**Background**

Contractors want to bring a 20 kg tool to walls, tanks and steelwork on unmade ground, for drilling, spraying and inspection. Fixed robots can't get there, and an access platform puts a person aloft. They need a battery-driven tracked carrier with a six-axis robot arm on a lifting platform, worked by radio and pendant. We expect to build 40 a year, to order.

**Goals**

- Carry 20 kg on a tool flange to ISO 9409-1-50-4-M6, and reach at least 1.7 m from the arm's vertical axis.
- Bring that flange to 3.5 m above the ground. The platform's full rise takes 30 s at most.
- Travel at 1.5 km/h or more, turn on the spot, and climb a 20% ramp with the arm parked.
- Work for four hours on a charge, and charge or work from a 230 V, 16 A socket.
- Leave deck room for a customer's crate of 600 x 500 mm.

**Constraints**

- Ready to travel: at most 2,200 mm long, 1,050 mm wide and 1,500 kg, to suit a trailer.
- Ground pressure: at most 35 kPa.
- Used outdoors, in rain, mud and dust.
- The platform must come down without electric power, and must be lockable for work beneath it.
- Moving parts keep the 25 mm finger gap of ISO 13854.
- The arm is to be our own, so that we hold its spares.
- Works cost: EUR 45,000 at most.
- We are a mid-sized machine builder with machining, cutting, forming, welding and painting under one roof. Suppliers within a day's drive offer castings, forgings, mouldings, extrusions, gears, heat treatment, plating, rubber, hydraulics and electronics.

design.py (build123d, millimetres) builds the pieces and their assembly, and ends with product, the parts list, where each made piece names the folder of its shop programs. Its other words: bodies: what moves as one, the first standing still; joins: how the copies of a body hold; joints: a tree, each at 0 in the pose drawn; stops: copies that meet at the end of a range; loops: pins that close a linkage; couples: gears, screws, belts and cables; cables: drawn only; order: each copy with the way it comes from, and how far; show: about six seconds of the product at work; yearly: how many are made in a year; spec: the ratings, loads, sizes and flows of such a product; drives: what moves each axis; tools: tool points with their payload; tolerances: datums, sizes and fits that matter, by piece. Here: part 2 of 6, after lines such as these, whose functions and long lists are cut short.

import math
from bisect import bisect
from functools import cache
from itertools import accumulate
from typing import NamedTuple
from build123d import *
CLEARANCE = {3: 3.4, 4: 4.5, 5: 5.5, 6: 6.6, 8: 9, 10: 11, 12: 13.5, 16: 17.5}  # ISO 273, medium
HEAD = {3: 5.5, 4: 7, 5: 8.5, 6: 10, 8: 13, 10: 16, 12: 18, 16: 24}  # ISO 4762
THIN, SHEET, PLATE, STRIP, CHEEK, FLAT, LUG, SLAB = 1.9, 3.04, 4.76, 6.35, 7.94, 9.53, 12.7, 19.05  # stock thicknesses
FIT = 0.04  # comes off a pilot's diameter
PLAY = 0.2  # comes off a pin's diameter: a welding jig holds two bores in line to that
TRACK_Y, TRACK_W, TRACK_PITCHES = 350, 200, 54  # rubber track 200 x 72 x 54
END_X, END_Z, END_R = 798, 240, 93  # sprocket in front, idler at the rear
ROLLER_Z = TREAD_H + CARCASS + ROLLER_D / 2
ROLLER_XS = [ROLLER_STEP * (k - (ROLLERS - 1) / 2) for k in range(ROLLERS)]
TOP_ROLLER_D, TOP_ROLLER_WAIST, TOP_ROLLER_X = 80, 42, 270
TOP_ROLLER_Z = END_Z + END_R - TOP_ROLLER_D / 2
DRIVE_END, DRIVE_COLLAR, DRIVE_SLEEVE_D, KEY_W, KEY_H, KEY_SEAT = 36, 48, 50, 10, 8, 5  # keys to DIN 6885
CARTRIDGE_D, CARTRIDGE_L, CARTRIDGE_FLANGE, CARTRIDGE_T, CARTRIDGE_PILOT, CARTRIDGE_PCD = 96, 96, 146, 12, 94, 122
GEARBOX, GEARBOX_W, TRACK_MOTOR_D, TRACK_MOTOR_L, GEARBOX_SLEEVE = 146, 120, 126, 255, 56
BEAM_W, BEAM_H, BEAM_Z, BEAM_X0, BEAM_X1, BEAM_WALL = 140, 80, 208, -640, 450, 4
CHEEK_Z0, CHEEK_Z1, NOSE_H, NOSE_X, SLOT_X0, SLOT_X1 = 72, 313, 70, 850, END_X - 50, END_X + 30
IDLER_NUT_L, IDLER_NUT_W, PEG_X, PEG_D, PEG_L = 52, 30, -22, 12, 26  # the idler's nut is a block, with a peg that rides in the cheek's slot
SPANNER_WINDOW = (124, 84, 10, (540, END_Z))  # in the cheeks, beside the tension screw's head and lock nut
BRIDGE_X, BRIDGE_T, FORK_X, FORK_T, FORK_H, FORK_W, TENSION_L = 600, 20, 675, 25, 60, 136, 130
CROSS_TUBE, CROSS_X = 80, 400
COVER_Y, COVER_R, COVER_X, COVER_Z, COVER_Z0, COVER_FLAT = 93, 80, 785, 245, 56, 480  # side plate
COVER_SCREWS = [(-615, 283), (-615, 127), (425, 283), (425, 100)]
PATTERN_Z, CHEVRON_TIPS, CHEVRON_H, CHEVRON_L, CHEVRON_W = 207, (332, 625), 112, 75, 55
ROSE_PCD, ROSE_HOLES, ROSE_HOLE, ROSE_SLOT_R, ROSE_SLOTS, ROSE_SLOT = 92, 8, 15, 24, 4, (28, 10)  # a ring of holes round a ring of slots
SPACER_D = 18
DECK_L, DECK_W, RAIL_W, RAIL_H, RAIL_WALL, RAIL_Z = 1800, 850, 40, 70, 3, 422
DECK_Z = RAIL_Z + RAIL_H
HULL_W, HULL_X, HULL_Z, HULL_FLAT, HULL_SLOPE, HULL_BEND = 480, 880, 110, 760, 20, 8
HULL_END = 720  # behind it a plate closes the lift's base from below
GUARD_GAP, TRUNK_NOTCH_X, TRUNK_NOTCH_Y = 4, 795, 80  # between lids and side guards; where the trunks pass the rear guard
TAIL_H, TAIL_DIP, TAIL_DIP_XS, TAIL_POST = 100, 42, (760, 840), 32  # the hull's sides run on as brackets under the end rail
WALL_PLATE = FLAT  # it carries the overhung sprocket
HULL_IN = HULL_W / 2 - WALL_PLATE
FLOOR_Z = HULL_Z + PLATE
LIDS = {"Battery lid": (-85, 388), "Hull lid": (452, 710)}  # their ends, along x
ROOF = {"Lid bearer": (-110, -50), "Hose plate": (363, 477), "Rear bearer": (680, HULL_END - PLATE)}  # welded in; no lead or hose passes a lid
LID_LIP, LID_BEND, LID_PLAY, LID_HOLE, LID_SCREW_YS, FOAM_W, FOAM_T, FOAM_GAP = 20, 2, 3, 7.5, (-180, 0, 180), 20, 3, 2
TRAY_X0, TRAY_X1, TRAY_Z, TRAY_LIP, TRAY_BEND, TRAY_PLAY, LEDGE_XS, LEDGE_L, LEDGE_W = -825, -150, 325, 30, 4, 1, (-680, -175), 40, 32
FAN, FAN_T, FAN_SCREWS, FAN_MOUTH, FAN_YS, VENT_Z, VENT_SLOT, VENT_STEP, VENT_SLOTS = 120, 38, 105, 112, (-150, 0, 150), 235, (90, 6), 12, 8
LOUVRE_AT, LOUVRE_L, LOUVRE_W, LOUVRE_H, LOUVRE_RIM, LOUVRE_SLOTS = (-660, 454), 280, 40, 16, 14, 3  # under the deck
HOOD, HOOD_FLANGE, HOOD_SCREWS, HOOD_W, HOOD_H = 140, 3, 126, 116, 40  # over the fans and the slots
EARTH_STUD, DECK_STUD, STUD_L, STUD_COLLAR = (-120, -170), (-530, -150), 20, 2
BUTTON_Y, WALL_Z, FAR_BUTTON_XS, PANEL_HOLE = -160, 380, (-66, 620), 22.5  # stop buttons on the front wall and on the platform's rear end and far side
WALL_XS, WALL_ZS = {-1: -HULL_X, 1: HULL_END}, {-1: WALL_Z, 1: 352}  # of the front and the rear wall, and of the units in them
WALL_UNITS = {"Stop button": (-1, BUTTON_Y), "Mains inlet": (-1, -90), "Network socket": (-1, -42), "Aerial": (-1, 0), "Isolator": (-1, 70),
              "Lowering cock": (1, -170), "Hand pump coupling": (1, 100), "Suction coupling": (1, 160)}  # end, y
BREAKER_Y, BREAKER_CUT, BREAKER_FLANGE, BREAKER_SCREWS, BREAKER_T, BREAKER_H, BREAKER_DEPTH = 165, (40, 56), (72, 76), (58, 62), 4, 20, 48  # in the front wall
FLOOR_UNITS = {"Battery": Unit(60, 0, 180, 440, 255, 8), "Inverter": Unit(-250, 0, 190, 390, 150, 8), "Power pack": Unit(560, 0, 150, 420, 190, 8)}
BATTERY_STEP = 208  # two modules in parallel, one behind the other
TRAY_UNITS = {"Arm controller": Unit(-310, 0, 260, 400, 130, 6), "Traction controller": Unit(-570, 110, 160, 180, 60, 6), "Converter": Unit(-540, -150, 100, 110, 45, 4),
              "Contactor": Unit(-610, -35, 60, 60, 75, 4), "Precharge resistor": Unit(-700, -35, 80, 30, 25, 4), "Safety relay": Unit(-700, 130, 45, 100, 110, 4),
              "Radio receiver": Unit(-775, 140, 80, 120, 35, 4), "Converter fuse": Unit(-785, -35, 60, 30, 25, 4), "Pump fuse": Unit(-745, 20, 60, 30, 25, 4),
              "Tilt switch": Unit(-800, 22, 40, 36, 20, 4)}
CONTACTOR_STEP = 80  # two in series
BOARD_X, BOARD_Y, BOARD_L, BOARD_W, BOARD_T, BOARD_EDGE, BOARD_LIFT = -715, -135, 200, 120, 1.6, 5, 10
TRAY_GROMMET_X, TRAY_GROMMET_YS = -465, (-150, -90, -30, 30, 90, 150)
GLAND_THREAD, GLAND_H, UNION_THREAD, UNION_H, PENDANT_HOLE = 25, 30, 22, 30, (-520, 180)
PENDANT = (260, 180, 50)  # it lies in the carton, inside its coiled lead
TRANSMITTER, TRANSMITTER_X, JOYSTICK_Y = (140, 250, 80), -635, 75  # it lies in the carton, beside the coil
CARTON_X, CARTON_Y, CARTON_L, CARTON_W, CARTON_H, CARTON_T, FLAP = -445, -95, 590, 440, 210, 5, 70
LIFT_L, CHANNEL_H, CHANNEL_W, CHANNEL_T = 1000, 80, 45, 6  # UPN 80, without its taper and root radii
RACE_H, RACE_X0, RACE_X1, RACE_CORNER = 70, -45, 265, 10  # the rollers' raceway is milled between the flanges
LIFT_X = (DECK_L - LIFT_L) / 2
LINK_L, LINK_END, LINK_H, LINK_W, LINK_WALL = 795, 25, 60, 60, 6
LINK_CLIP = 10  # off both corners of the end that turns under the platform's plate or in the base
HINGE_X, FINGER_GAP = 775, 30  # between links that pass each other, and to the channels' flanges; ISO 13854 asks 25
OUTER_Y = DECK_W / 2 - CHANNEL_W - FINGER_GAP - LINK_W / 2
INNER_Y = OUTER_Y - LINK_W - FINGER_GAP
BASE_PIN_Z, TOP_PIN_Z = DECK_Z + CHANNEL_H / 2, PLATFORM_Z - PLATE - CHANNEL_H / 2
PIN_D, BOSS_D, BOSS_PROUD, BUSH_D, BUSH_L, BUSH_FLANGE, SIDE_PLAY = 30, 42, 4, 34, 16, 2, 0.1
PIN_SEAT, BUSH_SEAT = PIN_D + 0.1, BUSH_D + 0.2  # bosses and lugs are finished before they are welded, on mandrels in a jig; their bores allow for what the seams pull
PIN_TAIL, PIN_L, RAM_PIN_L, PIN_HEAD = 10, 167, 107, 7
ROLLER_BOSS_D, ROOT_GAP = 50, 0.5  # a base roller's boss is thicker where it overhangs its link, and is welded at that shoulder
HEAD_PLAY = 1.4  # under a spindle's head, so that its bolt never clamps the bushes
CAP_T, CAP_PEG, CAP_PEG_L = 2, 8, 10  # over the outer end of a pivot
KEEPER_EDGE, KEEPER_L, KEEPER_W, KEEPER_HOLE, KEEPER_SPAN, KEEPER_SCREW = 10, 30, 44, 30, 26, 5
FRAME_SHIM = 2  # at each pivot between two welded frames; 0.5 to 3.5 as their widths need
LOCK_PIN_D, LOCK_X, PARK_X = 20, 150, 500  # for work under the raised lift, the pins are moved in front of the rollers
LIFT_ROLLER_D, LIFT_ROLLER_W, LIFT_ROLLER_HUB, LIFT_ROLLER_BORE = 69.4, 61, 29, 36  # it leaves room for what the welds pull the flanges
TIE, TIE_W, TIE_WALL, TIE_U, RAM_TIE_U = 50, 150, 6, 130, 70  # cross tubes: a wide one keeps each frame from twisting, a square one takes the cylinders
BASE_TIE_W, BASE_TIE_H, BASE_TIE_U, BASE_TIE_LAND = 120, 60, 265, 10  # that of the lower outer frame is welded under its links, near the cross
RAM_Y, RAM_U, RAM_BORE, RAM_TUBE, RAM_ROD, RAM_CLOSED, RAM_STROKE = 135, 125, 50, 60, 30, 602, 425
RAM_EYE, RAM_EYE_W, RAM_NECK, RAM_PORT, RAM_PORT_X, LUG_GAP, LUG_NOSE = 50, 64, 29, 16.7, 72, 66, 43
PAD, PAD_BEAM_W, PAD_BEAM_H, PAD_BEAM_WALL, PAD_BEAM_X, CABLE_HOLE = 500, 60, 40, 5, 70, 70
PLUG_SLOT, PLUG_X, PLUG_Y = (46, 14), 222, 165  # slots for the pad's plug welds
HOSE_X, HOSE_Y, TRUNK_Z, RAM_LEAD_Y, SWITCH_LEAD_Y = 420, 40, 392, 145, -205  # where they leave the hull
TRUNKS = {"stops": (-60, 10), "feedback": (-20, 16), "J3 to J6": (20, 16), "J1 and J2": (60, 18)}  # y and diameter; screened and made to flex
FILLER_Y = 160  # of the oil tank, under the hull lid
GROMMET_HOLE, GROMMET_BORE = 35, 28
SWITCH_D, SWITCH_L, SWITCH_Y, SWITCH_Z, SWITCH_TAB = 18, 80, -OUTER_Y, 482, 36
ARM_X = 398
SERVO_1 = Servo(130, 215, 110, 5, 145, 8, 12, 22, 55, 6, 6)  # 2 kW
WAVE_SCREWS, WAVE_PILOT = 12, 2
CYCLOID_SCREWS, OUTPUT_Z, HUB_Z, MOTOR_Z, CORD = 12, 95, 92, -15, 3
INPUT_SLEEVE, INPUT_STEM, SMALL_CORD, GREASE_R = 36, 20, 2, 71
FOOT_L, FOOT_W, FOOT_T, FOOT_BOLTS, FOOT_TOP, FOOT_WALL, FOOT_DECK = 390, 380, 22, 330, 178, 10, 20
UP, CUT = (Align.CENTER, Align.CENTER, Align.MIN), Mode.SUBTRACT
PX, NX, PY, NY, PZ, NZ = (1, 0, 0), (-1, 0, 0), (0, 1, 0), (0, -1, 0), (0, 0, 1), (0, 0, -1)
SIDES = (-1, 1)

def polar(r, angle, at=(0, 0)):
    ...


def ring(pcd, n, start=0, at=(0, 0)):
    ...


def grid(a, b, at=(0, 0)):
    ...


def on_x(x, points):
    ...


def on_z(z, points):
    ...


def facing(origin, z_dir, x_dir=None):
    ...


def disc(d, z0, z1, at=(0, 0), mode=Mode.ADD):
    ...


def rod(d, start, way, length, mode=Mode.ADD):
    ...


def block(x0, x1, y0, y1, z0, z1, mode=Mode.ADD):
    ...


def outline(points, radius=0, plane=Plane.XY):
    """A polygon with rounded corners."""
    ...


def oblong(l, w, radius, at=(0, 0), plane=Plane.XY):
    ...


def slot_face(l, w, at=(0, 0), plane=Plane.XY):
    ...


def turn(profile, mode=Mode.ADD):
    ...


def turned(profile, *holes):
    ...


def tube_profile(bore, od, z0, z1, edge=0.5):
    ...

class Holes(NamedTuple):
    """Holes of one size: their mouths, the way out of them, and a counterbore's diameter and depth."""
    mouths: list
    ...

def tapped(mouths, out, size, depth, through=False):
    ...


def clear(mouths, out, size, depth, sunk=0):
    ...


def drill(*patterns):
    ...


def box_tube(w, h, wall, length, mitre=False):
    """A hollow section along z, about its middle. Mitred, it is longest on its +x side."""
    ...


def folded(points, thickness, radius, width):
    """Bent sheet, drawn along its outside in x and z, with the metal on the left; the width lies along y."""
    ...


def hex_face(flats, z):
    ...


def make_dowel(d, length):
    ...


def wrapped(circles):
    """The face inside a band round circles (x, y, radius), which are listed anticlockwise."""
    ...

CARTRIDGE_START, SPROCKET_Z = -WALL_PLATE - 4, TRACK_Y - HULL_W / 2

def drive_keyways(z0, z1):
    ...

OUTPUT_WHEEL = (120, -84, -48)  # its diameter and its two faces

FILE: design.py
@cache
def make_gearmotor_sleeve():
    with BuildPart() as sleeve:
        turn(tube_profile(DRIVE_END, GEARBOX_SLEEVE, -GEARBOX_W - WALL_PLATE, CARTRIDGE_START - 5))
        turn(tube_profile(DRIVE_END + 10, OUTPUT_WHEEL[0], OUTPUT_WHEEL[1] - WALL_PLATE, OUTPUT_WHEEL[2] - WALL_PLATE))
        drive_keyways(-2 * GEARBOX_W, 0)
    return sleeve.part


WHEEL_SPOTS = [(x, ROLLER_Z) for x in ROLLER_XS] + [(side * TOP_ROLLER_X, TOP_ROLLER_Z) for side in SIDES]
CHEEK_OUTLINE = [(BEAM_X0, 106), (ROLLER_XS[0] - 30, CHEEK_Z0), (ROLLER_XS[-1] + 30, CHEEK_Z0), (SLOT_X0, END_Z - NOSE_H / 2), (NOSE_X, END_Z - NOSE_H / 2), (NOSE_X, END_Z + NOSE_H / 2),
                 (SLOT_X0, END_Z + NOSE_H / 2), (BRIDGE_X + BRIDGE_T, CHEEK_Z1), (BEAM_X0, CHEEK_Z1)]
CHEEK_HOLES = tapped(on_z(CHEEK, COVER_SCREWS), PZ, 8, CHEEK, True)


@cache
def make_track_cheek():
    with BuildPart() as cheek:
        extrude(outline(CHEEK_OUTLINE, 15), amount=CHEEK)
        with BuildSketch():
            with Locations(((SLOT_X0 + PEG_X + SLOT_X1) / 2, END_Z)):
                SlotCenterToCenter(SLOT_X1 - SLOT_X0 - PEG_X, CLEARANCE[12])
        extrude(amount=CHEEK, mode=CUT)
        extrude(oblong(*SPANNER_WINDOW), amount=CHEEK, mode=CUT)
        drill(clear(on_z(CHEEK, WHEEL_SPOTS), PZ, 12, CHEEK), CHEEK_HOLES)
    return cheek.part


TRACK_BEAM = (BEAM_H, BEAM_W, BEAM_WALL, BEAM_X1 - BEAM_X0 - 10)
HULL_TUBE = (CROSS_TUBE, CROSS_TUBE, BEAM_WALL, 2 * (TRACK_Y - BEAM_W / 2 - CHEEK))
SPACER_L = COVER_Y - BEAM_W / 2 - CHEEK
SPACER = tube_profile(9, SPACER_D, 0, SPACER_L)


@cache
def make_track_beam():
    return box_tube(*TRACK_BEAM)


@cache
def make_hull_tube():
    return box_tube(*HULL_TUBE)


@cache
def make_spacer():
    return turned(SPACER)


@cache
def make_side_plate():
    corner = 120
    with BuildPart() as plate:
        extrude(wrapped([(-COVER_X, COVER_Z, COVER_R), (-COVER_FLAT, COVER_Z0 + corner, corner), (COVER_FLAT, COVER_Z0 + corner, corner), (COVER_X, COVER_Z, COVER_R)]), amount=SHEET, dir=PZ)
        for side in SIDES:
            for tip in CHEVRON_TIPS:
                chevron = [(0, 0), (CHEVRON_L, 1), (CHEVRON_L + CHEVRON_W, 1), (CHEVRON_W, 0), (CHEVRON_L + CHEVRON_W, -1), (CHEVRON_L, -1)]
                extrude(outline([(side * (tip - back), PATTERN_Z + up * CHEVRON_H / 2) for back, up in chevron], 1.5), amount=SHEET, mode=CUT)
        with BuildSketch():
            with Locations((0, PATTERN_Z)), PolarLocations(ROSE_SLOT_R, ROSE_SLOTS, 45):
                SlotOverall(*ROSE_SLOT, rotation=90)
        extrude(amount=SHEET, mode=CUT)
        drill(Holes(on_z(SHEET, ring(ROSE_PCD, ROSE_HOLES, at=(0, PATTERN_Z))), PZ, ROSE_HOLE, SHEET), clear(on_z(SHEET, COVER_SCREWS), PZ, 8, SHEET))
    return plate.part


# ================================================================ hull and deck
RAIL_XS = (RAIL_W / 2 - DECK_L / 2, LIFT_X - LIFT_L / 2 - RAIL_W / 2, DECK_L / 2 - RAIL_W / 2)
HULL_KNEE = HULL_Z + (HULL_X - HULL_FLAT) * math.tan(math.radians(HULL_SLOPE))
HULL_FLOOR = [(-HULL_X, RAIL_Z), (-HULL_X, HULL_KNEE), (-HULL_FLAT, HULL_Z), (HULL_END, HULL_Z), (HULL_END, RAIL_Z)]


def unit_screws(unit):
    inset = 2 * unit.thread + 2
    if min(unit.l, unit.w) < 65:
        return [(unit.x + side * (unit.l / 2 - inset), unit.y) for side in SIDES]
    return grid(unit.l - 2 * inset, unit.w - 2 * inset, (unit.x, unit.y))


def unit_holes(unit):
    return tapped(on_z(0, unit_screws(unit._replace(x=0, y=0))), NZ, unit.thread, 2.5 * unit.thread)


LOUVRE_SCREWS = (LOUVRE_L + LOUVRE_RIM + 2, LOUVRE_W + LOUVRE_RIM + 2)
LOUVRE_HOLES = tapped(on_z(WALL_PLATE, grid(*LOUVRE_SCREWS, LOUVRE_AT)), PZ, 4, WALL_PLATE, True)


@cache
def make_hull_side():
    land, front, back = 6, RAIL_XS[0] + RAIL_W / 2, RAIL_XS[1] - RAIL_W / 2
    edge = [(x + math.copysign(land, x), z - land * (z < RAIL_Z)) for x, z in HULL_FLOOR]
    tip = HULL_X + land
    tail = [(tip, RAIL_Z - TAIL_H), (tip, RAIL_Z), (tip - TAIL_POST, RAIL_Z), *((x, RAIL_Z - TAIL_DIP) for x in TAIL_DIP_XS[::-1])]
    with BuildPart() as side:
        extrude(outline([*edge[:-1], *tail, edge[-1], (back, RAIL_Z), (back, DECK_Z), (front, DECK_Z), (front, RAIL_Z)]), amount=WALL_PLATE)
        for end in SIDES:
            extrude(oblong(CROSS_TUBE + 0.4, CROSS_TUBE + 0.4, 1.5 * BEAM_WALL, (end * CROSS_X, BEAM_Z)), amount=WALL_PLATE, mode=CUT)
        disc(CARTRIDGE_PILOT + 0.4, 0, WALL_PLATE, (-END_X, END_Z), CUT)
        extrude(oblong(LOUVRE_L, LOUVRE_W, 6, LOUVRE_AT), amount=WALL_PLATE, mode=CUT)
        drill(clear(on_z(WALL_PLATE, ring(CARTRIDGE_PCD, 6, 30, (-END_X, END_Z))), PZ, 10, WALL_PLATE), LOUVRE_HOLES)
    return side.part


ON_FLOOR = [*FLOOR_UNITS.items(), ("Battery", FLOOR_UNITS["Battery"]._replace(x=FLOOR_UNITS["Battery"].x + BATTERY_STEP))]
ON_TRAY = [*TRAY_UNITS.items(), ("Contactor", TRAY_UNITS["Contactor"]._replace(x=TRAY_UNITS["Contactor"].x + CONTACTOR_STEP))]
FLOOR_HOLES = [clear(on_z(HULL_Z, unit_screws(unit)), NZ, unit.thread, PLATE) for name, unit in ON_FLOOR]
FAN_HOLES = tapped(on_x(HULL_END, [at for y in FAN_YS for at in grid(FAN_SCREWS, FAN_SCREWS, (y, VENT_Z))]), PX, 4, PLATE, True)
FAN_MOUTHS, HOODS = Holes([(HULL_END, y, VENT_Z) for y in FAN_YS], PX, FAN_MOUTH, PLATE), [(-1, 0), *((1, y) for y in FAN_YS)]
HOOD_HOLES = [tapped(on_x(WALL_XS[end], grid(HOOD_SCREWS, HOOD_SCREWS, (y, VENT_Z))), (end, 0, 0), 4, PLATE, True) for end, y in HOODS]
BREAKER_HOLES = tapped(on_x(-HULL_X, grid(*BREAKER_SCREWS, (BREAKER_Y, WALL_Z))), NX, 4, PLATE, True)
WALL_HOLES = [Holes([(WALL_XS[end], y, WALL_ZS[end])], (end, 0, 0), PANEL_HOLE, PLATE) for end, y in WALL_UNITS.values()]
TRUNK_HOLES = tapped([(HULL_END, y, TRUNK_Z) for y, d in TRUNKS.values()], PX, GLAND_THREAD, PLATE, True)
DRAINS = Holes(on_z(HULL_Z, [(30 - HULL_FLAT, 0), (HULL_END - 55, 0)]), NZ, 10, PLATE)


@cache
def make_hull_floor():
    with BuildPart() as floor:
        add(folded(HULL_FLOOR, PLATE, HULL_BEND, 2 * HULL_IN))
        for k in range(VENT_SLOTS):
            extrude(slot_face(*VENT_SLOT, (0, VENT_Z + VENT_STEP * (k - (VENT_SLOTS - 1) / 2)), Plane.YZ), amount=-HULL_X, mode=CUT)
        extrude(oblong(*BREAKER_CUT, 3, (BREAKER_Y, WALL_Z), Plane.YZ), amount=-HULL_X, mode=CUT)
        drill(*FLOOR_HOLES, *WALL_HOLES, DRAINS, FAN_MOUTHS, FAN_HOLES, BREAKER_HOLES, TRUNK_HOLES, *HOOD_HOLES)
    return floor.part


LEDGE_Y = HULL_IN - LEDGE_W + 10
LEDGE_HOLE = tapped([(0, HULL_IN - LEDGE_Y, LUG)], PZ, 6, LUG, True)


@cache
def make_tray_ledge():
    with BuildPart() as ledge:
        block(-LEDGE_L / 2, LEDGE_L / 2, 0, LEDGE_W, 0, LUG)
        drill(LEDGE_HOLE)
    return ledge.part


def lid_screws(name):
    return [(x - way * FOAM_W / 2, y) for x, way in zip(LIDS[name], SIDES) for y in LID_SCREW_YS]


PASSES = {"Hose union": [(HOSE_X, side * HOSE_Y) for side in SIDES], "Twin gland": [(HOSE_X, y) for y in (SWITCH_LEAD_Y, -RAM_LEAD_Y, RAM_LEAD_Y)]}


def roof_holes(name):
    patterns = [(6, lid_screws(lid)) for lid in LIDS] + [(UNION_THREAD if kind == "Hose union" else GLAND_THREAD, spots) for kind, spots in PASSES.items()]
    holes = [tapped([(x, y, STRIP) for x, y in spots if ROOF[name][0] < x < ROOF[name][1]], PZ, size, STRIP, True) for size, spots in patterns]
    return [h for h in holes if h.mouths]


def roof_plate(name):
    with BuildPart() as plate:
        block(*ROOF[name], -HULL_IN, HULL_IN, 0, STRIP)
        drill(*roof_holes(name))
    return plate.part


@cache
def make_lid_bearer():
    return roof_plate("Lid bearer")


@cache
def make_hose_plate():
    return roof_plate("Hose plate")


@cache
def make_rear_bearer():
    return roof_plate("Rear bearer")


SWITCH_REACH = DECK_W / 2 - RAIL_W + SWITCH_Y


@cache
def make_switch_bracket():
    with BuildPart() as bracket:
        block(-SWITCH_TAB / 2, SWITCH_TAB / 2, -SWITCH_REACH, SWITCH_TAB / 2, 0, PLATE)
        fillet(bracket.edges().filter_by(Axis.Z).group_by(Axis.Y)[-1], 8)
        Hole(SWITCH_D / 2 + 0.3)
    return bracket.part


# The tray and the lids are bent across the carrier: their x is its y, their y is its -x
TRAY_X, TRAY_TOP = (TRAY_X0 + TRAY_X1) / 2, TRAY_Z + SHEET
TRAY = [(side * (HULL_IN - TRAY_PLAY), TRAY_Z + up) for side, up in ((-1, TRAY_LIP), (-1, 0), (1, 0), (1, TRAY_LIP))]
BOARD_SCREWS = grid(BOARD_L - 2 * BOARD_EDGE, BOARD_W - 2 * BOARD_EDGE)


def across(points, middle):
    return [(y, middle - x) for x, y in points]


TRAY_LEDGE_HOLES = Holes(on_z(TRAY_TOP, across([(x, side * LEDGE_Y) for x in LEDGE_XS for side in SIDES], TRAY_X)), PZ, 7, SHEET)
TRAY_BOARD_HOLES = tapped(on_z(TRAY_TOP, across([(BOARD_X + x, BOARD_Y + y) for x, y in BOARD_SCREWS], TRAY_X)), PZ, 3, SHEET, True)
TRAY_HOLES = [clear(on_z(TRAY_Z, across(unit_screws(unit), TRAY_X)), NZ, unit.thread, SHEET) for name, unit in ON_TRAY]
TRAY_WINDOWS = Holes(on_z(TRAY_Z, across([(TRAY_GROMMET_X, y) for y in TRAY_GROMMET_YS], TRAY_X)), NZ, GROMMET_HOLE, SHEET)
LID_W, LID_TOP = HULL_W + 2 * (LID_PLAY + THIN), RAIL_Z + FOAM_GAP + THIN
LID = [(LID_W / 2, LID_TOP - LID_LIP), (LID_W / 2, LID_TOP), (-LID_W / 2, LID_TOP), (-LID_W / 2, LID_TOP - LID_LIP)]


def lid_middle(name):
    return sum(LIDS[name][:2]) / 2


def lid(name):
    with BuildPart() as piece:
        add(folded(LID, THIN, LID_BEND, LIDS[name][1] - LIDS[name][0]))
        drill(Holes(on_z(LID_TOP, across(lid_screws(name), lid_middle(name))), PZ, LID_HOLE, THIN))
    return piece.part


@cache
def make_tray():
    with BuildPart() as tray:
        add(folded(TRAY, SHEET, TRAY_BEND, TRAY_X1 - TRAY_X0))
        drill(TRAY_LEDGE_HOLES, TRAY_BOARD_HOLES, *TRAY_HOLES, TRAY_WINDOWS)
    return tray.part


@cache
def make_battery_lid():
    return lid("Battery lid")


@cache
def make_hull_lid():
    return lid("Hull lid")


@cache
def make_lid_seal(name):
    """Foam tape round a lid's opening; the lid squeezes it by a third."""
    (x0, x1), y = LIDS[name], HULL_W / 2
    with BuildPart() as seal:
        block(x0, x1, -y, y, 0, FOAM_T)
        block(x0 + FOAM_W, x1 - FOAM_W, FOAM_W - y, y - FOAM_W, 0, FOAM_T, CUT)
        drill(clear(on_z(FOAM_T, lid_screws(name)), PZ, 6, FOAM_T))
    return seal.part


DECK_RAIL, END_RAIL, MID_RAIL = ((RAIL_W, RAIL_H, RAIL_WALL, length) for length in (DECK_L, DECK_W, DECK_W - 2 * RAIL_W))
DECK_SCREW_XS, DECK_SCREW_Y = [RAIL_XS[0] + 50, (RAIL_XS[0] + RAIL_XS[1]) / 2, RAIL_XS[1] - 10], DECK_W / 2 - RAIL_W / 2
DECK_SCREW_YS = (-150, 150)  # on the cross rails
GUARD_Y = LID_W / 2 + GUARD_GAP
DECK_SCREWS = [(x, side * DECK_SCREW_Y) for x in DECK_SCREW_XS for side in SIDES] + [(x, y) for x in RAIL_XS[:2] for y in DECK_SCREW_YS]
RIVET_NUT, RIVET_NUT_L, RIVET_NUT_THREAD = 7, 9.8, 5.5
RAIL_HOLES = [Holes([(0, side * RAIL_H / 2, x) for x in DECK_SCREW_XS], (0, side, 0), RIVET_NUT, RAIL_WALL) for side in SIDES]  # rivet nuts above, drains below
CROSS_RAIL_HOLES = Holes([(0, RAIL_H / 2, y) for y in DECK_SCREW_YS], PY, RIVET_NUT, RAIL_WALL)


@cache
def make_rivet_nut():
    """As set, without its sunk head and its fold"""
    neck = RIVET_NUT_THREAD - RIVET_NUT_L
    return turned([(2.8, 0), (RIVET_NUT / 2, 0), (RIVET_NUT / 2, -RIVET_NUT_L), (2.5, -RIVET_NUT_L), (2.5, neck), (2.8, neck)])


@cache
def make_deck_rail():
    with BuildPart() as rail:
        add(box_tube(*DECK_RAIL, mitre=True))
        drill(*RAIL_HOLES)
    return rail.part


@cache
def make_end_rail():
    with BuildPart() as rail:
        add(box_tube(*END_RAIL, mitre=True))
        drill(CROSS_RAIL_HOLES)
    return rail.part


@cache
def make_mid_rail():
    with BuildPart() as rail:
        add(box_tube(*MID_RAIL))
        drill(CROSS_RAIL_HOLES)
    return rail.part


@cache
def make_side_guard():
    """It keeps hands that reach in over the track out of the links; rain runs off beside the lids"""
    with BuildPart() as guard:
        extrude(oblong(RAIL_XS[2] - RAIL_XS[1], DECK_SCREW_Y - GUARD_Y, 5), amount=SHEET)
    return guard.part


@cache
def make_rear_guard():
    """It reaches out over the dips in the hull's sides; the trunks rise through its notch"""
    with BuildPart() as guard:
        block(HULL_END, RAIL_XS[2], -HULL_IN, HULL_IN, 0, SHEET)
        block(HULL_END + 12, HULL_X - TAIL_POST, -LID_W / 2, LID_W / 2, 0, SHEET)
        block(TRUNK_NOTCH_X, DECK_L, -TRUNK_NOTCH_Y, TRUNK_NOTCH_Y, 0, SHEET, CUT)
    return guard.part


@cache
def make_deck_seal():
    """Foam tape on the four rails and on the hull's sides; the deck plate squeezes it by a third"""
    x0, x1 = RAIL_XS[:2]
    with BuildPart() as seal:
        for x in (x0, x1):
            block(x - FOAM_W / 2, x + FOAM_W / 2, -DECK_SCREW_Y - FOAM_W / 2, DECK_SCREW_Y + FOAM_W / 2, 0, FOAM_T)
        for y in (side * y for y in (DECK_SCREW_Y, HULL_IN + WALL_PLATE / 2) for side in SIDES):
            block(x0, x1, y - FOAM_W / 2, y + FOAM_W / 2, 0, FOAM_T)
        drill(Holes(on_z(FOAM_T, DECK_SCREWS), PZ, RIVET_NUT, FOAM_T))
    return seal.part


DECK_SINK = 11.2


@cache
def make_deck_plate():
    length = DECK_L - LIFT_L - 1
    with BuildPart() as plate:
        extrude(oblong(length, DECK_W, 3, ((length - DECK_L) / 2, 0)), amount=PLATE)
        with Locations(*on_z(PLATE, DECK_SCREWS)):
            CounterSinkHole(CLEARANCE[5] / 2, DECK_SINK / 2, counter_sink_angle=90)
        disc(GLAND_THREAD + 0.4, 0, PLATE, PENDANT_HOLE, CUT)
    return plate.part


# ================================================================ electrics and hydraulics
UNITS = {**FLOOR_UNITS, **TRAY_UNITS}
PORT_H = 8
PORTS = {  # studs, keyed sockets and hose ports: the face, the place on it (x and y, or y and z), the lead's diameter
    "Battery": {"+": (PZ, 60, -120, 12), "-": (PZ, 60, 120, 12)},
    "Inverter": {"+": (PX, -136, 190, 12), "-": (PX, 120, 190, 12), "230 V": (PX, 160, 200, 12), "earth": (PX, EARTH_STUD[1], 200, 6), "mains": (PX, -70, 200, 12), "control": (PX, 40, 200, 5)},
    "Power pack": {"+": (NX, 20, 262, 7), "-": (NX, 0, 262, 7), "control": (NX, -20, 262, 6), "near hose": (NX, -20, 288, 13), "far hose": (NX, 20, 288, 13), "hand pump": (PZ, 545, 20, 10),
                   "suction": (PZ, 560, 80, 12), "to cock": (PZ, 545, -20, 8), "from cock": (PZ, 520, -20, 8)},
    "Arm controller": {"230 V": (NX, 120, 410, 12), "J1 and J2": (PX, 186, 403, TRUNKS["J1 and J2"][1]), "J3 to J6": (PX, 186, 380, TRUNKS["J3 to J6"][1]), "feedback": (PX, -186, 380, TRUNKS["feedback"][1]),
                       "near sensor": (PX, -60, 392, 5), "far sensor": (PX, 60, 392, 5),
                       "board": (NX, -120, 415, 8), "pendant": (NX, PENDANT_HOLE[1], 410, 12), "network": (NX, 5, 400, 6)},
    "Traction controller": {"+": (PZ, -515, 60, 12), "-": (PZ, -560, 130, 12), "left": (PZ, -620, 50, 14), "right": (PZ, -620, 110, 14), "board": (NX, 40, 355, 6)},
    "Converter": {"+": (PZ, -560, -105, 5), "-": (PZ, -520, -105, 5), "24 V": (PZ, -570, -170, 6)},
    "Contactor": {"in": (PZ, -625, -35, 12), "out": (PZ, -595, -35, 12), "coil": (PZ, -610, -57, 5)},
    "Precharge resistor": {"in": (PZ, -675, -35, 4), "out": (PZ, -725, -35, 4)},
    "Safety relay": {"board": (PZ, -700, 100, 8)},
    "Converter fuse": {"in": (PZ, -800, -35, 5), "out": (PZ, -770, -35, 5)},
    "Pump fuse": {"in": (PZ, -760, 20, 7), "out": (PZ, -730, 20, 7)},
    "Tilt switch": {"board": (PZ, -800, 22, 5)},
    "Radio receiver": {"aerial": (PZ, -795, 110, 4), "board": (PZ, -755, 110, 7)}}


def unit_base(name):
    return Vector(UNITS[name].x, UNITS[name].y, FLOOR_Z if name in FLOOR_UNITS else TRAY_TOP)


def port(name, label):
    unit, (out, a, b, d) = UNITS[name], PORTS[name][label]
    return Vector(a, b, unit_base(name).Z + unit.h + PORT_H) if out == PZ else Vector(unit.x + out[0] * (unit.l / 2 + PORT_H), a, b)


def ports(name):
    for label, (out, a, b, d) in PORTS[name].items():
        rod(d + 5, port(name, label) - unit_base(name), -Vector(out), PORT_H + UNITS[name].h / 8 + 2)


@cache
def make_unit(name, ribs=0):
    """A bought box, with cooling ribs on its top."""
    unit = UNITS[name]
    with BuildPart() as box:
        extrude(oblong(unit.l, unit.w, 4), amount=unit.h)
        if ribs:
            with Locations((0, 0, unit.h)), GridLocations(0, (unit.w - 30) / ribs, 1, ribs):
                Box(unit.l, (unit.w - 30) / ribs / 2, unit.h / 4, mode=CUT)
        ports(name)
        drill(unit_holes(unit))
    return box.part


BATTERY_TERMINALS = tapped([tuple(port("Battery", pole) - unit_base("Battery")) for pole in "+-"], PZ, 8, 14)
FUSE_BAR, FUSE_STUD = 3, (-50, 0, 22)

@cache
def make_battery():
    """It is lifted by two sunk handles."""
    unit = UNITS["Battery"]
    with BuildPart() as battery:
        add(make_unit("Battery"))
        for y in (side * (unit.w / 2 - 45) for side in SIDES):
            extrude(oblong(120, 60, 10, (0, y), Plane.XY.offset(unit.h)), amount=-40, mode=CUT)
            rod(12, (-65, y, unit.h - 8), PX, 130)
        drill(BATTERY_TERMINALS)
    return battery.part


@cache
def make_main_fuse():
    """Its bar is screwed onto the battery's terminal."""
    x, y, z = FUSE_STUD
    with BuildPart() as holder:
        extrude(oblong(80, 28, 6, (-28, 0)), amount=FUSE_BAR)
        extrude(oblong(22, 22, 2, (x, y)), amount=z - 6)
        disc(8, 0, z + 4, (x, y))
        drill(clear([(0, 0, FUSE_BAR)], PZ, 8, FUSE_BAR))
    return holder.part


@cache
def make_earth_stud():
    return turned([(0, 0), (7, 0), (7, STUD_COLLAR), (4, STUD_COLLAR), (4, STUD_L, 0.6), (0, STUD_L)])


@cache
def make_transmitter():
    """With a joystick for each track, its stop button and its start key."""
    l, w, h = TRANSMITTER
    with BuildPart() as transmitter:
        extrude(oblong(l, w, 30), amount=h)
        fillet(transmitter.edges().group_by(Axis.Z)[-1], 8)
        for side in SIDES:
            disc(22, h, h + 50, (0, side * JOYSTICK_Y))
        disc(30, h, h + 22, (l / 4, 0))
        disc(20, h, h + 12, (-l / 4, 0))
    return transmitter.part


@cache
def make_pendant():
    """With its screen, its stop button and its mode key."""
    l, w, h = PENDANT
    with BuildPart() as pendant:
        extrude(oblong(l, w, 30), amount=h)
        fillet(pendant.edges().group_by(Axis.Z)[-1], 8)
        extrude(oblong(l - 90, w - 50, 3, (-20, 0), Plane.XY.offset(h)), amount=-2, mode=CUT)
        disc(30, h, h + 22, (l / 2 - 35, 45))
        disc(20, h, h + 12, (l / 2 - 35, -45))
    return pendant.part


@cache
def make_power_pack():
    """Motor, valve block and tank lie along y on one foot."""
    unit = UNITS["Power pack"]
    axis = 8 + unit.l / 2
    with BuildPart() as pack:
        extrude(oblong(unit.l, unit.w, 6), amount=24)
        block(-unit.l / 2, unit.l / 2, -35, 35, 0, unit.h)
        rod(unit.l - 36, (0, 0, axis), NY, unit.w / 2 - 15)
        rod(unit.l - 4, (0, 0, axis + 10), PY, unit.w / 2 - 4)
        disc(36, axis, unit.h, (0, FILLER_Y))  # filler and breather
        disc(34, unit.h, unit.h + 50, (45, 0))  # coil of the lowering valve
        ports("Power pack")
        drill(unit_holes(unit))
    return pack.part


@cache
def make_stop_button():
    with BuildPart() as button:
        turn([(0, -13), (11, -13), (11, 0), (14.75, 0), (14.75, 11, 1), (9, 11), (9, 20), (20, 20, 1.5), (20, 30), (17, 36), (10, 39), (0, 39)])
        block(-6, 6, -4, 4, -18, -13)  # the contacts clip onto this
    return button.part


@cache
def make_contact_block():
    with BuildPart() as contacts:
        extrude(oblong(29.5, 29.5, 2, plane=Plane.XY.offset(-13)), amount=-6)
        block(-10, 10, -19, 19, -47, -19)
        block(-6, 6, -4, 4, -18, -13, CUT)
    return contacts.part


@cache
def make_wall_unit(d, h, depth=40):
    """A knob, socket or aerial on a threaded neck of 22."""
    return turned([(0, -depth), (9, -depth), (9, -16), (11, -16), (11, 0), (d / 2, 0), (d / 2, h, 4), (0, h)])


@cache
def make_mains_breaker():
    """Its flange stands on z = 0; the lever and the test key lie under the flap."""
    with BuildPart() as breaker:
        extrude(oblong(*BREAKER_FLANGE, 5), amount=BREAKER_T)
        extrude(oblong(BREAKER_CUT[0] + 6, BREAKER_CUT[1] + 10, 4), amount=BREAKER_H)  # flap
        extrude(oblong(BREAKER_CUT[0] - 2, BREAKER_CUT[1] - 2, 3), amount=-BREAKER_DEPTH)
        drill(clear(on_z(BREAKER_T, grid(*BREAKER_SCREWS)), PZ, 4, BREAKER_T))
    return breaker.part


@cache
def make_grommet(t):
    r = GROMMET_HOLE / 2
    return turned([(GROMMET_BORE / 2, -t - 3, 1), (r - 0.5, -t - 3), (r + 1.5, -t), (r, -t), (r, 0), (r + 3, 0), (r + 3, 3, 1), (GROMMET_BORE / 2, 3, 1)])


TWIN_STEP = 8


@cache
def make_gland(d, count=1):
    """Its insert seals round so many leads of this diameter."""
    with BuildPart() as gland:
        turn([(0, -11), (GLAND_THREAD / 2, -11), (GLAND_THREAD / 2, 0), (14.5, 0), (14.5, GLAND_H, 4), (0, GLAND_H)])
        extrude(hex_face(30, 0), amount=7)
        with GridLocations(TWIN_STEP, 0, count, 1):
            Hole(d / 2)
    return gland.part


@cache
def make_hose_union():
    with BuildPart() as union:
        turn([(0, -UNION_H), (9, -UNION_H, 1), (9, -12), (UNION_THREAD / 2, -12), (UNION_THREAD / 2, 1), (9, 1), (9, UNION_H, 1), (0, UNION_H)])
        extrude(hex_face(27, 0), amount=10)
        Hole(3)
    return union.part


@cache
def make_vent_hood():
    """It stands on z = 0 and is open downward, along -y; its filter mat is left out"""
    inside = HOOD_W / 2 - 2
    with BuildPart() as hood:
        extrude(oblong(HOOD, HOOD, 5), amount=HOOD_FLANGE)
        extrude(oblong(HOOD_W, HOOD_W, 2), amount=HOOD_H)
        block(-inside, inside, -inside, inside, 0, HOOD_H - 2, CUT)
        block(-inside, inside, -HOOD_W, 0, HOOD_FLANGE, HOOD_H - 2, CUT)
        drill(clear(on_z(HOOD_FLANGE, grid(HOOD_SCREWS, HOOD_SCREWS)), PZ, 4, HOOD_FLANGE))
    return hood.part


@cache
def make_louvre():
    """It stands on z = 0, and its slats lead down, along -y; its filter mat is left out"""
    step = LOUVRE_W / LOUVRE_SLOTS
    with BuildPart() as louvre:
        extrude(oblong(LOUVRE_L + 2 * LOUVRE_RIM, LOUVRE_W + 2 * LOUVRE_RIM, 5), amount=HOOD_FLANGE)
        extrude(oblong(LOUVRE_L + 4, LOUVRE_W + 2 * LOUVRE_RIM, 2), amount=LOUVRE_H)
        for y in (k * step - LOUVRE_W / 2 for k in range(LOUVRE_SLOTS)):
            extrude(outline([(y + 1, 0), (y + step - 1, 0), (y, LOUVRE_H), (y + 2 - step, LOUVRE_H)], plane=Plane.YZ), amount=LOUVRE_L / 2, both=True, mode=CUT)
        drill(clear(on_z(HOOD_FLANGE, grid(*LOUVRE_SCREWS)), PZ, 4, HOOD_FLANGE))
    return louvre.part


@cache
def make_fan():
    with BuildPart() as fan:
        extrude(oblong(FAN, FAN, 6), amount=FAN_T)
        Hole(FAN / 2 - 2)
        disc(42, 2, FAN_T)
        with Locations((0, 0, FAN_T - 2)), PolarLocations(0, 6):
            Box(FAN - 2, 2, 2, align=UP)
        drill(clear(on_z(FAN_T, grid(FAN_SCREWS, FAN_SCREWS)), PZ, 4, FAN_T))
    return fan.part


@cache
def make_limit_switch():
    return make_dowel(SWITCH_D, SWITCH_L)


@cache
def make_standoff():
    with BuildPart() as post:
        extrude(hex_face(5.5, 0), amount=BOARD_LIFT)
        disc(3, -6, 0)
        disc(3, BOARD_LIFT - 6, BOARD_LIFT, mode=CUT)
    return post.part


@cache
def make_control_board():
    with BuildPart() as board:
        extrude(oblong(BOARD_L, BOARD_W, 3), amount=BOARD_T)
        drill(Holes(on_z(BOARD_T, BOARD_SCREWS), PZ, 3.2, BOARD_T))
    return board.part


@cache
def make_carton():
    """The carton that the pendant came in, with two flaps folded out."""
    with BuildPart() as carton:
        extrude(oblong(CARTON_L, CARTON_W, 8), amount=CARTON_H)
        extrude(oblong(CARTON_L - 2 * CARTON_T, CARTON_W - 2 * CARTON_T, 3, plane=Plane.XY.offset(CARTON_T)), amount=CARTON_H, mode=CUT)
        with Locations(Location((0, CARTON_T / 2 - CARTON_W / 2, CARTON_H - CARTON_T), (-18, 0, 0))):
            Box(CARTON_L - 20, FLAP, CARTON_T, align=(Align.CENTER, Align.MAX, Align.MIN))
        with Locations(Location((CARTON_T / 2 - CARTON_L / 2, 0, CARTON_H - CARTON_T), (0, -50, 0))):
            Box(FLAP, CARTON_W - 20, CARTON_T, align=(Align.MAX, Align.CENTER, Align.MIN))
    return carton.part


COIL_X, COIL_R, COIL_D, COIL_TURNS = CARTON_X + 90, 175, 12, 13


@cache
def make_cable_coil():
    """The pendant's lead lies coiled in the carton; its turns are rings"""
    with BuildPart() as coil:
        with Locations(*[(0, 0, COIL_D / 2 + k * (COIL_D - 1)) for k in range(COIL_TURNS)]):
            Torus(COIL_R, COIL_D / 2)
    return coil.part


# ================================================================ lift
# Links are drawn along X from their first pin, with Z pointing away from the middle of the lift.
def raceway():
    return oblong(RACE_H, RACE_X1 - RACE_X0, RACE_CORNER, (0, (RACE_X0 + RACE_X1) / 2 - LIFT_X), Plane.XZ.offset(-CHANNEL_T))


def channel(length, *holes):
    """Along z, with its back on y = 0 and its ends mitred; those of the sides have a raceway."""
    with BuildPart() as piece:
        block(-CHANNEL_H / 2, CHANNEL_H / 2, 0, CHANNEL_W, -length / 2, length / 2)
        block(CHANNEL_T - CHANNEL_H / 2, CHANNEL_H / 2 - CHANNEL_T, CHANNEL_T, CHANNEL_W, -length / 2, length / 2, CUT)
        if length == LIFT_L:
            extrude(raceway(), amount=CHANNEL_W, dir=PY, mode=CUT)
        for end in SIDES:
            split(bisect_by=Plane(origin=(0, 0, end * length / 2), z_dir=(0, -1, -end)))
        drill(*holes)
    return piece.part


FAR_BUTTON_HOLES, REAR_BUTTON_HOLE = (Holes([(0, 0, z) for z in zs], NY, PANEL_HOLE, CHANNEL_T) for zs in ([x - LIFT_X for x in FAR_BUTTON_XS], [BUTTON_Y]))
LOCK_PIN_Y = (CHANNEL_W + CHANNEL_T) / 2
LOCK_HOLES = [Holes([(side * CHANNEL_H / 2, LOCK_PIN_Y, x - LIFT_X) for x in (LOCK_X, PARK_X)], (side, 0, 0), LOCK_PIN_D + 1, CHANNEL_T) for side in SIDES]


@cache
def make_lock_pin():
    return turned([(0, -CHANNEL_H), (LOCK_PIN_D / 2, -CHANNEL_H, 2), (LOCK_PIN_D / 2, 0), (15, 0), (15, 5, 1), (0, 5)])


@cache
def make_side_channel():
    return channel(LIFT_L, *LOCK_HOLES)


@cache
def make_end_channel():
    return channel(DECK_W)


@cache
def make_far_channel():
    return channel(LIFT_L, *LOCK_HOLES, FAR_BUTTON_HOLES)


@cache
def make_rear_channel():
    return channel(DECK_W, REAR_BUTTON_HOLE)


LINK_PINS = [(0, 1), (LINK_L / 2, 1), (LINK_L, -1)]  # place, and the side on which its keeper lies
HINGE_LUG_L = DECK_L / 2 - CHANNEL_T - HINGE_X


def keeper_holes(pins, z, depth):
    return tapped(on_z(z, [(u + way * KEEPER_HOLE, side * KEEPER_SPAN / 2) for u, way in pins for side in SIDES]), NZ, KEEPER_SCREW, depth, True)


INNER_LINK_HOLES, HINGE_LUG_HOLES = (keeper_holes(pins, -LINK_W / 2, LINK_WALL) for pins in (LINK_PINS, LINK_PINS[:1]))


def link(end, pins, *holes, clip=0):
    with BuildPart() as tube:
        with Locations(facing(((end - LINK_END) / 2, 0, 0), PX, PY)):
            add(box_tube(LINK_H, LINK_W, LINK_WALL, end + LINK_END))
        for side in SIDES if clip else ():
            split(bisect_by=Plane(origin=(clip - LINK_END, side * LINK_H / 2, 0), z_dir=(1, -side, 0)))
        drill(Holes([(u, 0, LINK_W / 2) for u, way in pins], PZ, BOSS_D + 0.2, LINK_W), *holes)
    return tube.part


@cache
def make_inner_link():
    return link(LINK_L + LINK_END, LINK_PINS, INNER_LINK_HOLES, clip=LINK_CLIP)


@cache
def make_outer_link():
    return link(LINK_L + LINK_END, LINK_PINS, clip=LINK_CLIP)


@cache
def make_hinge_lug():
    return link(HINGE_LUG_L, LINK_PINS[:1], HINGE_LUG_HOLES)


# Under each hinge of the base it leads the lug's moment into the end rail
LUG_FOOT, RAIL_FACE = BASE_PIN_Z - LINK_H / 2, DECK_L / 2 - RAIL_W
GUSSET = [(HINGE_X + 10, LUG_FOOT), (HINGE_X + 10, LUG_FOOT - 10), (RAIL_FACE - 12, RAIL_Z + 5), (RAIL_FACE, RAIL_Z + 5), (RAIL_FACE, DECK_Z - 5), (RAIL_FACE - 7, DECK_Z - 5), (RAIL_FACE - 7, LUG_FOOT)]


@cache
def make_hinge_gusset():
    with BuildPart() as gusset:
        extrude(outline(GUSSET), amount=FLAT)
    return gusset.part


BOSS_END = LINK_W / 2 + BOSS_PROUD
BOSS_FACE = BOSS_END + BUSH_FLANGE + SIDE_PLAY
PIN_BOSS_END = OUTER_Y - INNER_Y - BOSS_FACE - FRAME_SHIM
PIN_BOSS = tube_profile(PIN_SEAT, BOSS_D, -LINK_W / 2, PIN_BOSS_END)
ROLLER_BOSS_STEP, ROLLER_BOSS_END = LINK_W / 2 + ROOT_GAP, OUTER_Y - INNER_Y + BOSS_END
ROLLER_BOSS = [(BUSH_SEAT / 2, -BOSS_END, 0.8), (BOSS_D / 2, -BOSS_END, 0.8), (BOSS_D / 2, ROLLER_BOSS_STEP), (ROLLER_BOSS_D / 2, ROLLER_BOSS_STEP),
               (ROLLER_BOSS_D / 2, ROLLER_BOSS_END, 0.8), (BUSH_SEAT / 2, ROLLER_BOSS_END, 0.8)]
BUSH_BOSS = tube_profile(BUSH_SEAT, BOSS_D, -BOSS_END, BOSS_END, 0.8)
LIFT_ROLLER_Y = OUTER_Y + BOSS_FACE
LIFT_ROLLER = [(PIN_D / 2, 0, 0.8), (BOSS_D / 2, 0), (BOSS_D / 2, LIFT_ROLLER_HUB), (LIFT_ROLLER_D / 2, LIFT_ROLLER_HUB, 1), (LIFT_ROLLER_D / 2, LIFT_ROLLER_W, 1), (0, LIFT_ROLLER_W),
               (0, LIFT_ROLLER_BORE), (PIN_D / 2, LIFT_ROLLER_BORE)]
LIFT_ROLLER_HOLE = tapped([(0, 0, LIFT_ROLLER_W)], PZ, 12, LIFT_ROLLER_W - LIFT_ROLLER_BORE, True)


@cache
def make_pin_boss():
    return turned(PIN_BOSS)


@cache
def make_roller_boss():
    return turned(ROLLER_BOSS)


@cache
def make_bush_boss():
    return turned(BUSH_BOSS)


@cache
def make_lift_roller():
    return turned(LIFT_ROLLER, LIFT_ROLLER_HOLE)


@cache
def make_bush():
    r = BUSH_D / 2
    return turned([(PIN_D / 2, BUSH_FLANGE - BUSH_L), (r, BUSH_FLANGE - BUSH_L, 0.4), (r, 0), (BOSS_D / 2, 0), (BOSS_D / 2, BUSH_FLANGE), (PIN_D / 2, BUSH_FLANGE, 1)])


KEEPER_SLOT = PLATE + 0.4
PIN_R = PIN_D / 2 - PLAY / 2
PIVOT_PIN, RAM_PIN = ([(0, -PIN_TAIL), (PIN_R, -PIN_TAIL, 1), (PIN_R, length - PIN_TAIL, 1.5), (0, length - PIN_TAIL)] for length in (PIN_L, RAM_PIN_L))
CAP_HOLE = Holes([(0, 0, PIN_L - PIN_TAIL)], PZ, CAP_PEG, CAP_PEG_L + 1, "flat")
HEAD_FACE = BOSS_END + BUSH_FLANGE + HEAD_PLAY
BASE_SPINDLE_L, TOP_SPINDLE_L = (LIFT_ROLLER_Y + LIFT_ROLLER_BORE - y + HEAD_FACE for y in (INNER_Y, OUTER_Y))
BASE_SPINDLE, TOP_SPINDLE = ([(6.5, -PIN_HEAD, 0.5), (BOSS_D / 2, -PIN_HEAD, 1), (BOSS_D / 2, 0), (PIN_R, 0), (PIN_R, length, 1.5), (6.5, length, 0.5)] for length in (BASE_SPINDLE_L, TOP_SPINDLE_L))


def keeper_slot():
    return oblong(2 * PIN_D, KEEPER_SLOT, 2.2, (0, 0.2 - KEEPER_SLOT / 2), Plane.YZ.offset(KEEPER_EDGE))


def kept_pin(profile, *holes):
    with BuildPart() as pin:
        turn(profile)
        extrude(keeper_slot(), amount=PIN_D, mode=CUT)
        if holes:
            drill(*holes)
            chamfer(pin.edges().group_by(Axis.Z)[-1].sort_by(SortBy.LENGTH)[0], 0.5)
    return pin.part


@cache
def make_pivot_pin():
    return kept_pin(PIVOT_PIN, CAP_HOLE)


@cache
def make_cylinder_pin():
    return kept_pin(RAM_PIN)


@cache
def make_pivot_cap():
    peg = CAP_PEG / 2 + 0.05
    return turned([(0, -CAP_PEG_L), (peg, -CAP_PEG_L, 1), (peg, 0), (BOSS_D / 2, 0), (BOSS_D / 2, CAP_T, 1), (0, CAP_T)])


@cache
def make_base_spindle():
    """It turns in the link's bushes; a bolt through it draws the roller onto its end."""
    return turned(BASE_SPINDLE)


@cache
def make_top_spindle():
    return turned(TOP_SPINDLE)


@cache
def make_keeper():
    with BuildPart() as keeper:
        extrude(oblong(KEEPER_L, KEEPER_W, 2, (KEEPER_EDGE + 0.1 + KEEPER_L / 2, 0)), amount=PLATE)
        drill(clear(on_z(PLATE, [(KEEPER_HOLE, side * KEEPER_SPAN / 2) for side in SIDES]), PZ, KEEPER_SCREW, PLATE))
    return keeper.part


INNER_TIE, OUTER_TIE, RAM_TIE = ((w, TIE, TIE_WALL, 2 * y - LINK_W) for w, y in ((TIE_W, INNER_Y), (TIE_W, OUTER_Y), (TIE, INNER_Y)))
BASE_TIE = (BASE_TIE_W, BASE_TIE_H, TIE_WALL, 2 * (OUTER_Y - BASE_TIE_LAND) + LINK_W)
PAD_BEAM = (PAD_BEAM_W, PAD_BEAM_H, PAD_BEAM_WALL, DECK_W - 2 * CHANNEL_T)
LUG_HOLES = keeper_holes(LINK_PINS[:1], 0, LUG)


@cache
def make_inner_tie():
    return box_tube(*INNER_TIE)


@cache
def make_outer_tie():
    return box_tube(*OUTER_TIE)


@cache
def make_base_tie():
    return box_tube(*BASE_TIE)


@cache
def make_cylinder_tie():
    return box_tube(*RAM_TIE)


@cache
def make_pad_beam():
    return box_tube(*PAD_BEAM)


LUG_ROOT = RAM_TIE_U + TIE / 2 - RAM_U


@cache
def make_cylinder_lug():
    with BuildPart() as lug:
        block(LUG_ROOT, LUG_NOSE, -TIE / 2, TIE / 2, 0, LUG)
        drill(Holes([(0, 0, LUG)], PZ, PIN_SEAT, LUG), LUG_HOLES)
    return lug.part


RAM_BASE, RAM_PISTON, RAM_FRONT = RAM_NECK + 15, 30, RAM_CLOSED - RAM_NECK - 8


def ram_eye(x, way):
    disc(RAM_EYE, -RAM_EYE_W / 2, RAM_EYE_W / 2, (x, 0))
    rod(RAM_ROD + 6, (x, 0, 0), way, RAM_NECK + 1)
    disc(PIN_D, -RAM_EYE_W, RAM_EYE_W, (x, 0), CUT)


@cache
def make_cylinder_barrel():
    with BuildPart() as barrel:
        rod(RAM_TUBE, (RAM_NECK, 0, 0), PX, RAM_FRONT - RAM_NECK)
        chamfer(barrel.edges().filter_by(GeomType.CIRCLE), 2)
        disc(RAM_PORT + 8, -RAM_TUBE / 2 - 10, 0, (RAM_PORT_X, 0))
        rod(RAM_BORE, (RAM_BASE, 0, 0), PX, RAM_PISTON + RAM_STROKE, CUT)
        rod(RAM_ROD + 0.1, (RAM_BASE, 0, 0), PX, RAM_CLOSED, CUT)
        disc(RAM_PORT, -RAM_TUBE, -RAM_TUBE / 2 + 2, (RAM_PORT_X, 0), CUT)
        ram_eye(0, PX)
    return barrel.part


@cache
def make_cylinder_rod():
    with BuildPart() as piston:
        rod(RAM_BORE - 0.1, (RAM_BASE, 0, 0), PX, RAM_PISTON)
        rod(RAM_ROD, (RAM_BASE, 0, 0), PX, RAM_CLOSED - RAM_NECK - RAM_BASE)
        ram_eye(RAM_CLOSED, NX)
    return piston.part


VALVE_L, VALVE_W, VALVE_TURN = 70, 32, -80  # coil and hose point down from the cylinder's line
VALVE_COIL, VALVE_PULL, VALVE_HOSE = (62, 0, 22), (74, 0, 22), (34, 0, 55)  # the ends of the coil, of its release pin and of the hose nipple


@cache
def make_lock_valve():
    """It shuts the oil into its own cylinder until its coil is fed or its pin is pulled."""
    with BuildPart() as valve:
        disc(RAM_PORT, -10, 0)
        extrude(hex_face(22, 0), amount=6)
        block(-VALVE_W / 2, VALVE_W / 2, -VALVE_W / 2, VALVE_W / 2, 6, VALVE_L)
        for d, end in ((VALVE_W - 2, VALVE_COIL), (8, VALVE_PULL), (RAM_PORT, VALVE_HOSE)):
            rod(d, end, NX, end[0])
        disc(6, -10, VALVE_HOSE[2] + 4, mode=CUT)
        rod(5, VALVE_HOSE, NX, VALVE_HOSE[0], CUT)
    return valve.part


# The platform is drawn from above, about the arm's axis.
PAD_HOLES = tapped(on_z(SLAB, grid(FOOT_BOLTS, FOOT_BOLTS)), PZ, 16, SLAB, True)


@cache
def make_platform_plate():
    with BuildPart() as plate:
        extrude(oblong(LIFT_L, DECK_W, 3, (LIFT_X - ARM_X, 0)), amount=PLATE)
        with BuildSketch():
            with Locations(*[(PLUG_X, side * PLUG_Y) for side in SIDES]):
                SlotOverall(*PLUG_SLOT)
            Circle(CABLE_HOLE / 2)
        extrude(amount=PLATE, mode=CUT)
        drill(clear(on_z(PLATE, grid(FOOT_BOLTS, FOOT_BOLTS)), PZ, 16, PLATE))
    return plate.part


@cache
def make_arm_pad():
    with BuildPart() as pad:
        extrude(oblong(PAD, PAD, 20), amount=SLAB)
        Hole(CABLE_HOLE / 2)
        drill(PAD_HOLES)
    return pad.part


# ================================================================ arm: bought drives
def servo_screws(servo, at=(0, 0)):
    return ring(servo.pcd, 4, 45, at)


def has_lead(servo):
    """The wrist's servos have a flying lead, with its plug on the end."""
    return servo.side < SERVO_1.side


def servo_socket(servo):
    """The mouth of its one plug or of its lead's grommet, for power, brake and encoder."""
    return (0.38 if has_lead(servo) else 0.48) * servo.side, 0, 20 - servo.length


@cache
def make_servo_case(servo):
    """The flange's face is z = 0, and the shaft points up."""
    side, cap = servo.side, 32
    corner = servo.pcd - HEAD[servo.screw] - 2
    with BuildPart() as case:
        with BuildSketch() as flange:
            Rectangle(side, side)
            Circle(servo.pcd / 2 + 1.25 * servo.screw, mode=Mode.INTERSECT)
            with Locations(*servo_screws(servo)):
                Circle(CLEARANCE[servo.screw] / 2, mode=CUT)
        extrude(amount=-servo.flange)
        with BuildSketch(Plane.XY.offset(-servo.flange)):
            Rectangle(side - 1, side - 1)
            Rectangle(corner, corner, rotation=45, mode=Mode.INTERSECT)
        extrude(amount=servo.flange + cap - servo.length)  # stator and brake
        turn([(0, -servo.length), (0.35 * side, -servo.length, 3), (0.35 * side, cap - servo.length), (0, cap - servo.length)])  # encoder
        rod(11 if has_lead(servo) else 22, servo_socket(servo), NX, 0.2 * side)
        turn([(0, 0), (servo.pilot / 2 - FIT / 2, 0), (servo.pilot / 2 - FIT / 2, servo.boss, 0.5), (0, servo.boss)])
        disc(servo.shaft + 0.1, -0.6 * servo.length, servo.boss, mode=CUT)
        disc(side / 2 + 1, -0.55 * servo.length - 0.1, -servo.flange - 4.9, mode=CUT)
    return case.part


def servo_end(servo):
    return tapped([(0, 0, servo.reach)], PZ, servo.end_thread, 3 * servo.end_thread)


@cache
def make_servo_shaft(servo):
    with BuildPart() as shaft:
        turn([(0, 0.1 - 0.6 * servo.length), (servo.shaft / 2, 0.1 - 0.6 * servo.length), (servo.shaft / 2, servo.reach, 0.5), (0, servo.reach)])
        disc(servo.side / 2, -0.55 * servo.length, -servo.flange - 5)  # rotor
        block(servo.shaft / 2 - 1, servo.shaft / 2 + 0.4 * servo.key, -servo.key / 2, servo.key / 2, 0.3 * servo.reach, servo.reach - 3)  # its key
        drill(servo_end(servo))
    return shaft.part


def keyway_reach(servo):
    return servo.shaft / 2 + 0.4 * servo.key + 0.3


def keyed_bore(servo, z0, z1):
    disc(servo.shaft + 0.02, z0, z1, mode=CUT)
    block(0, keyway_reach(servo), -servo.key / 2 - 0.01, servo.key / 2 + 0.01, z0, z1, CUT)


def wave_output_holes(wave):
    return tapped(on_z(wave.out_z, ring(wave.out_pcd, wave.out_n, 180 / wave.out_n)), PZ, wave.out_screw, 2 * wave.out_screw)


def wave_input_holes(wave):
    return tapped(on_z(wave.in_z, ring(wave.in_pcd, 6)), NZ, wave.in_screw, 1.5 * wave.in_screw)


def wave_screws(wave, at=(0, 0)):
    return ring(wave.pcd, WAVE_SCREWS, 15, at)


@cache
def make_wave_housing(wave):
    r, top = wave.body / 2 - FIT / 2, wave.out_z - WAVE_PILOT - 1
    return turned([(wave.shaft / 2 + 0.1, -wave.depth), (r, -wave.depth, 0.8), (r, 0), (wave.od / 2, 0), (wave.od / 2, wave.flange), (r, wave.flange), (r, top, 0.8),
                   (wave.out_d / 2 + 0.05, top), (wave.out_d / 2 + 0.05, 2), (wave.shaft / 2 + 0.1, 2), (wave.shaft / 2 + 0.1, -5.9), (wave.in_d / 2 + 6, -5.9),
                   (wave.in_d / 2 + 6, -16.1), (wave.shaft / 2 + 0.1, -16.1)], clear(on_z(wave.flange, wave_screws(wave)), PZ, wave.screw, wave.flange))


@cache
def make_wave_output(wave):
    return turned(tube_profile(wave.shaft + 0.2, wave.out_d - FIT, 2.1, wave.out_z), wave_output_holes(wave))


@cache
def make_wave_input(wave):
    step, top = -wave.depth - 0.1, wave.out_z - 1
    with BuildPart() as shaft:
        turn([(wave.bore / 2, wave.in_z), (wave.in_d / 2, wave.in_z), (wave.in_d / 2, step), (wave.shaft / 2, step), (wave.shaft / 2, top), (wave.bore / 2, top)])
        turn(tube_profile(wave.shaft - 2, wave.in_d + 11, -16, -6))  # wave generator
        drill(wave_input_holes(wave)._replace(kind="blind"))
    return shaft.part


def cycloid_bolts(cycloid, at=(0, 0)):
    return [polar(r, angle, at) for r, angle in cycloid.bolts]


def cycloid_screws(cycloid, at=(0, 0)):
    return ring(cycloid.pcd, CYCLOID_SCREWS, cycloid.start, at)


def cycloid_output_holes(cycloid):
    return tapped(on_z(OUTPUT_Z, cycloid_bolts(cycloid)), PZ, 12, 22)


def o_ring_groove(spigot, z):
    turn([(spigot / 2 - 0.8 * CORD, z - 2), (spigot / 2 + 1, z - 2), (spigot / 2 + 1, z + 2), (spigot / 2 - 0.8 * CORD, z + 2)], CUT)


@cache
def make_cycloid_case(c):
    back, face, r = c.seat - c.depth, c.seat + c.flange, c.spigot / 2 - FIT / 2
    with BuildPart() as case:
        turn([(INPUT_SLEEVE / 2 + 0.1, back), (r, back, 1), (r, c.seat), (c.od / 2, c.seat), (c.od / 2, face, 1), (r - 3, face), (r - 3, HUB_Z - 2),
              (c.out_d / 2 + 0.05, HUB_Z - 2), (c.out_d / 2 + 0.05, back + 6), (INPUT_SLEEVE / 2 + 0.1, back + 6)])
        o_ring_groove(c.spigot, c.seat - 8)
        drill(clear(on_z(face, cycloid_screws(c)), PZ, c.screw, c.flange))
    return case.part


@cache
def make_cycloid_output(c):
    back, r, sleeve = c.seat - c.depth + 6.1, c.out_d / 2 - FIT / 2, MOTOR_Z + SERVO_1.reach + 9
    return turned([(INPUT_SLEEVE / 2 + 0.5, back), (r, back), (r, OUTPUT_Z, 0.5), (0, OUTPUT_Z), (0, 80), (INPUT_STEM / 2 + 0.5, 80), (INPUT_STEM / 2 + 0.5, sleeve), (INPUT_SLEEVE / 2 + 0.5, sleeve)],
                  cycloid_output_holes(c))


INPUT_SCREW_SEAT = SERVO_1.reach + 22
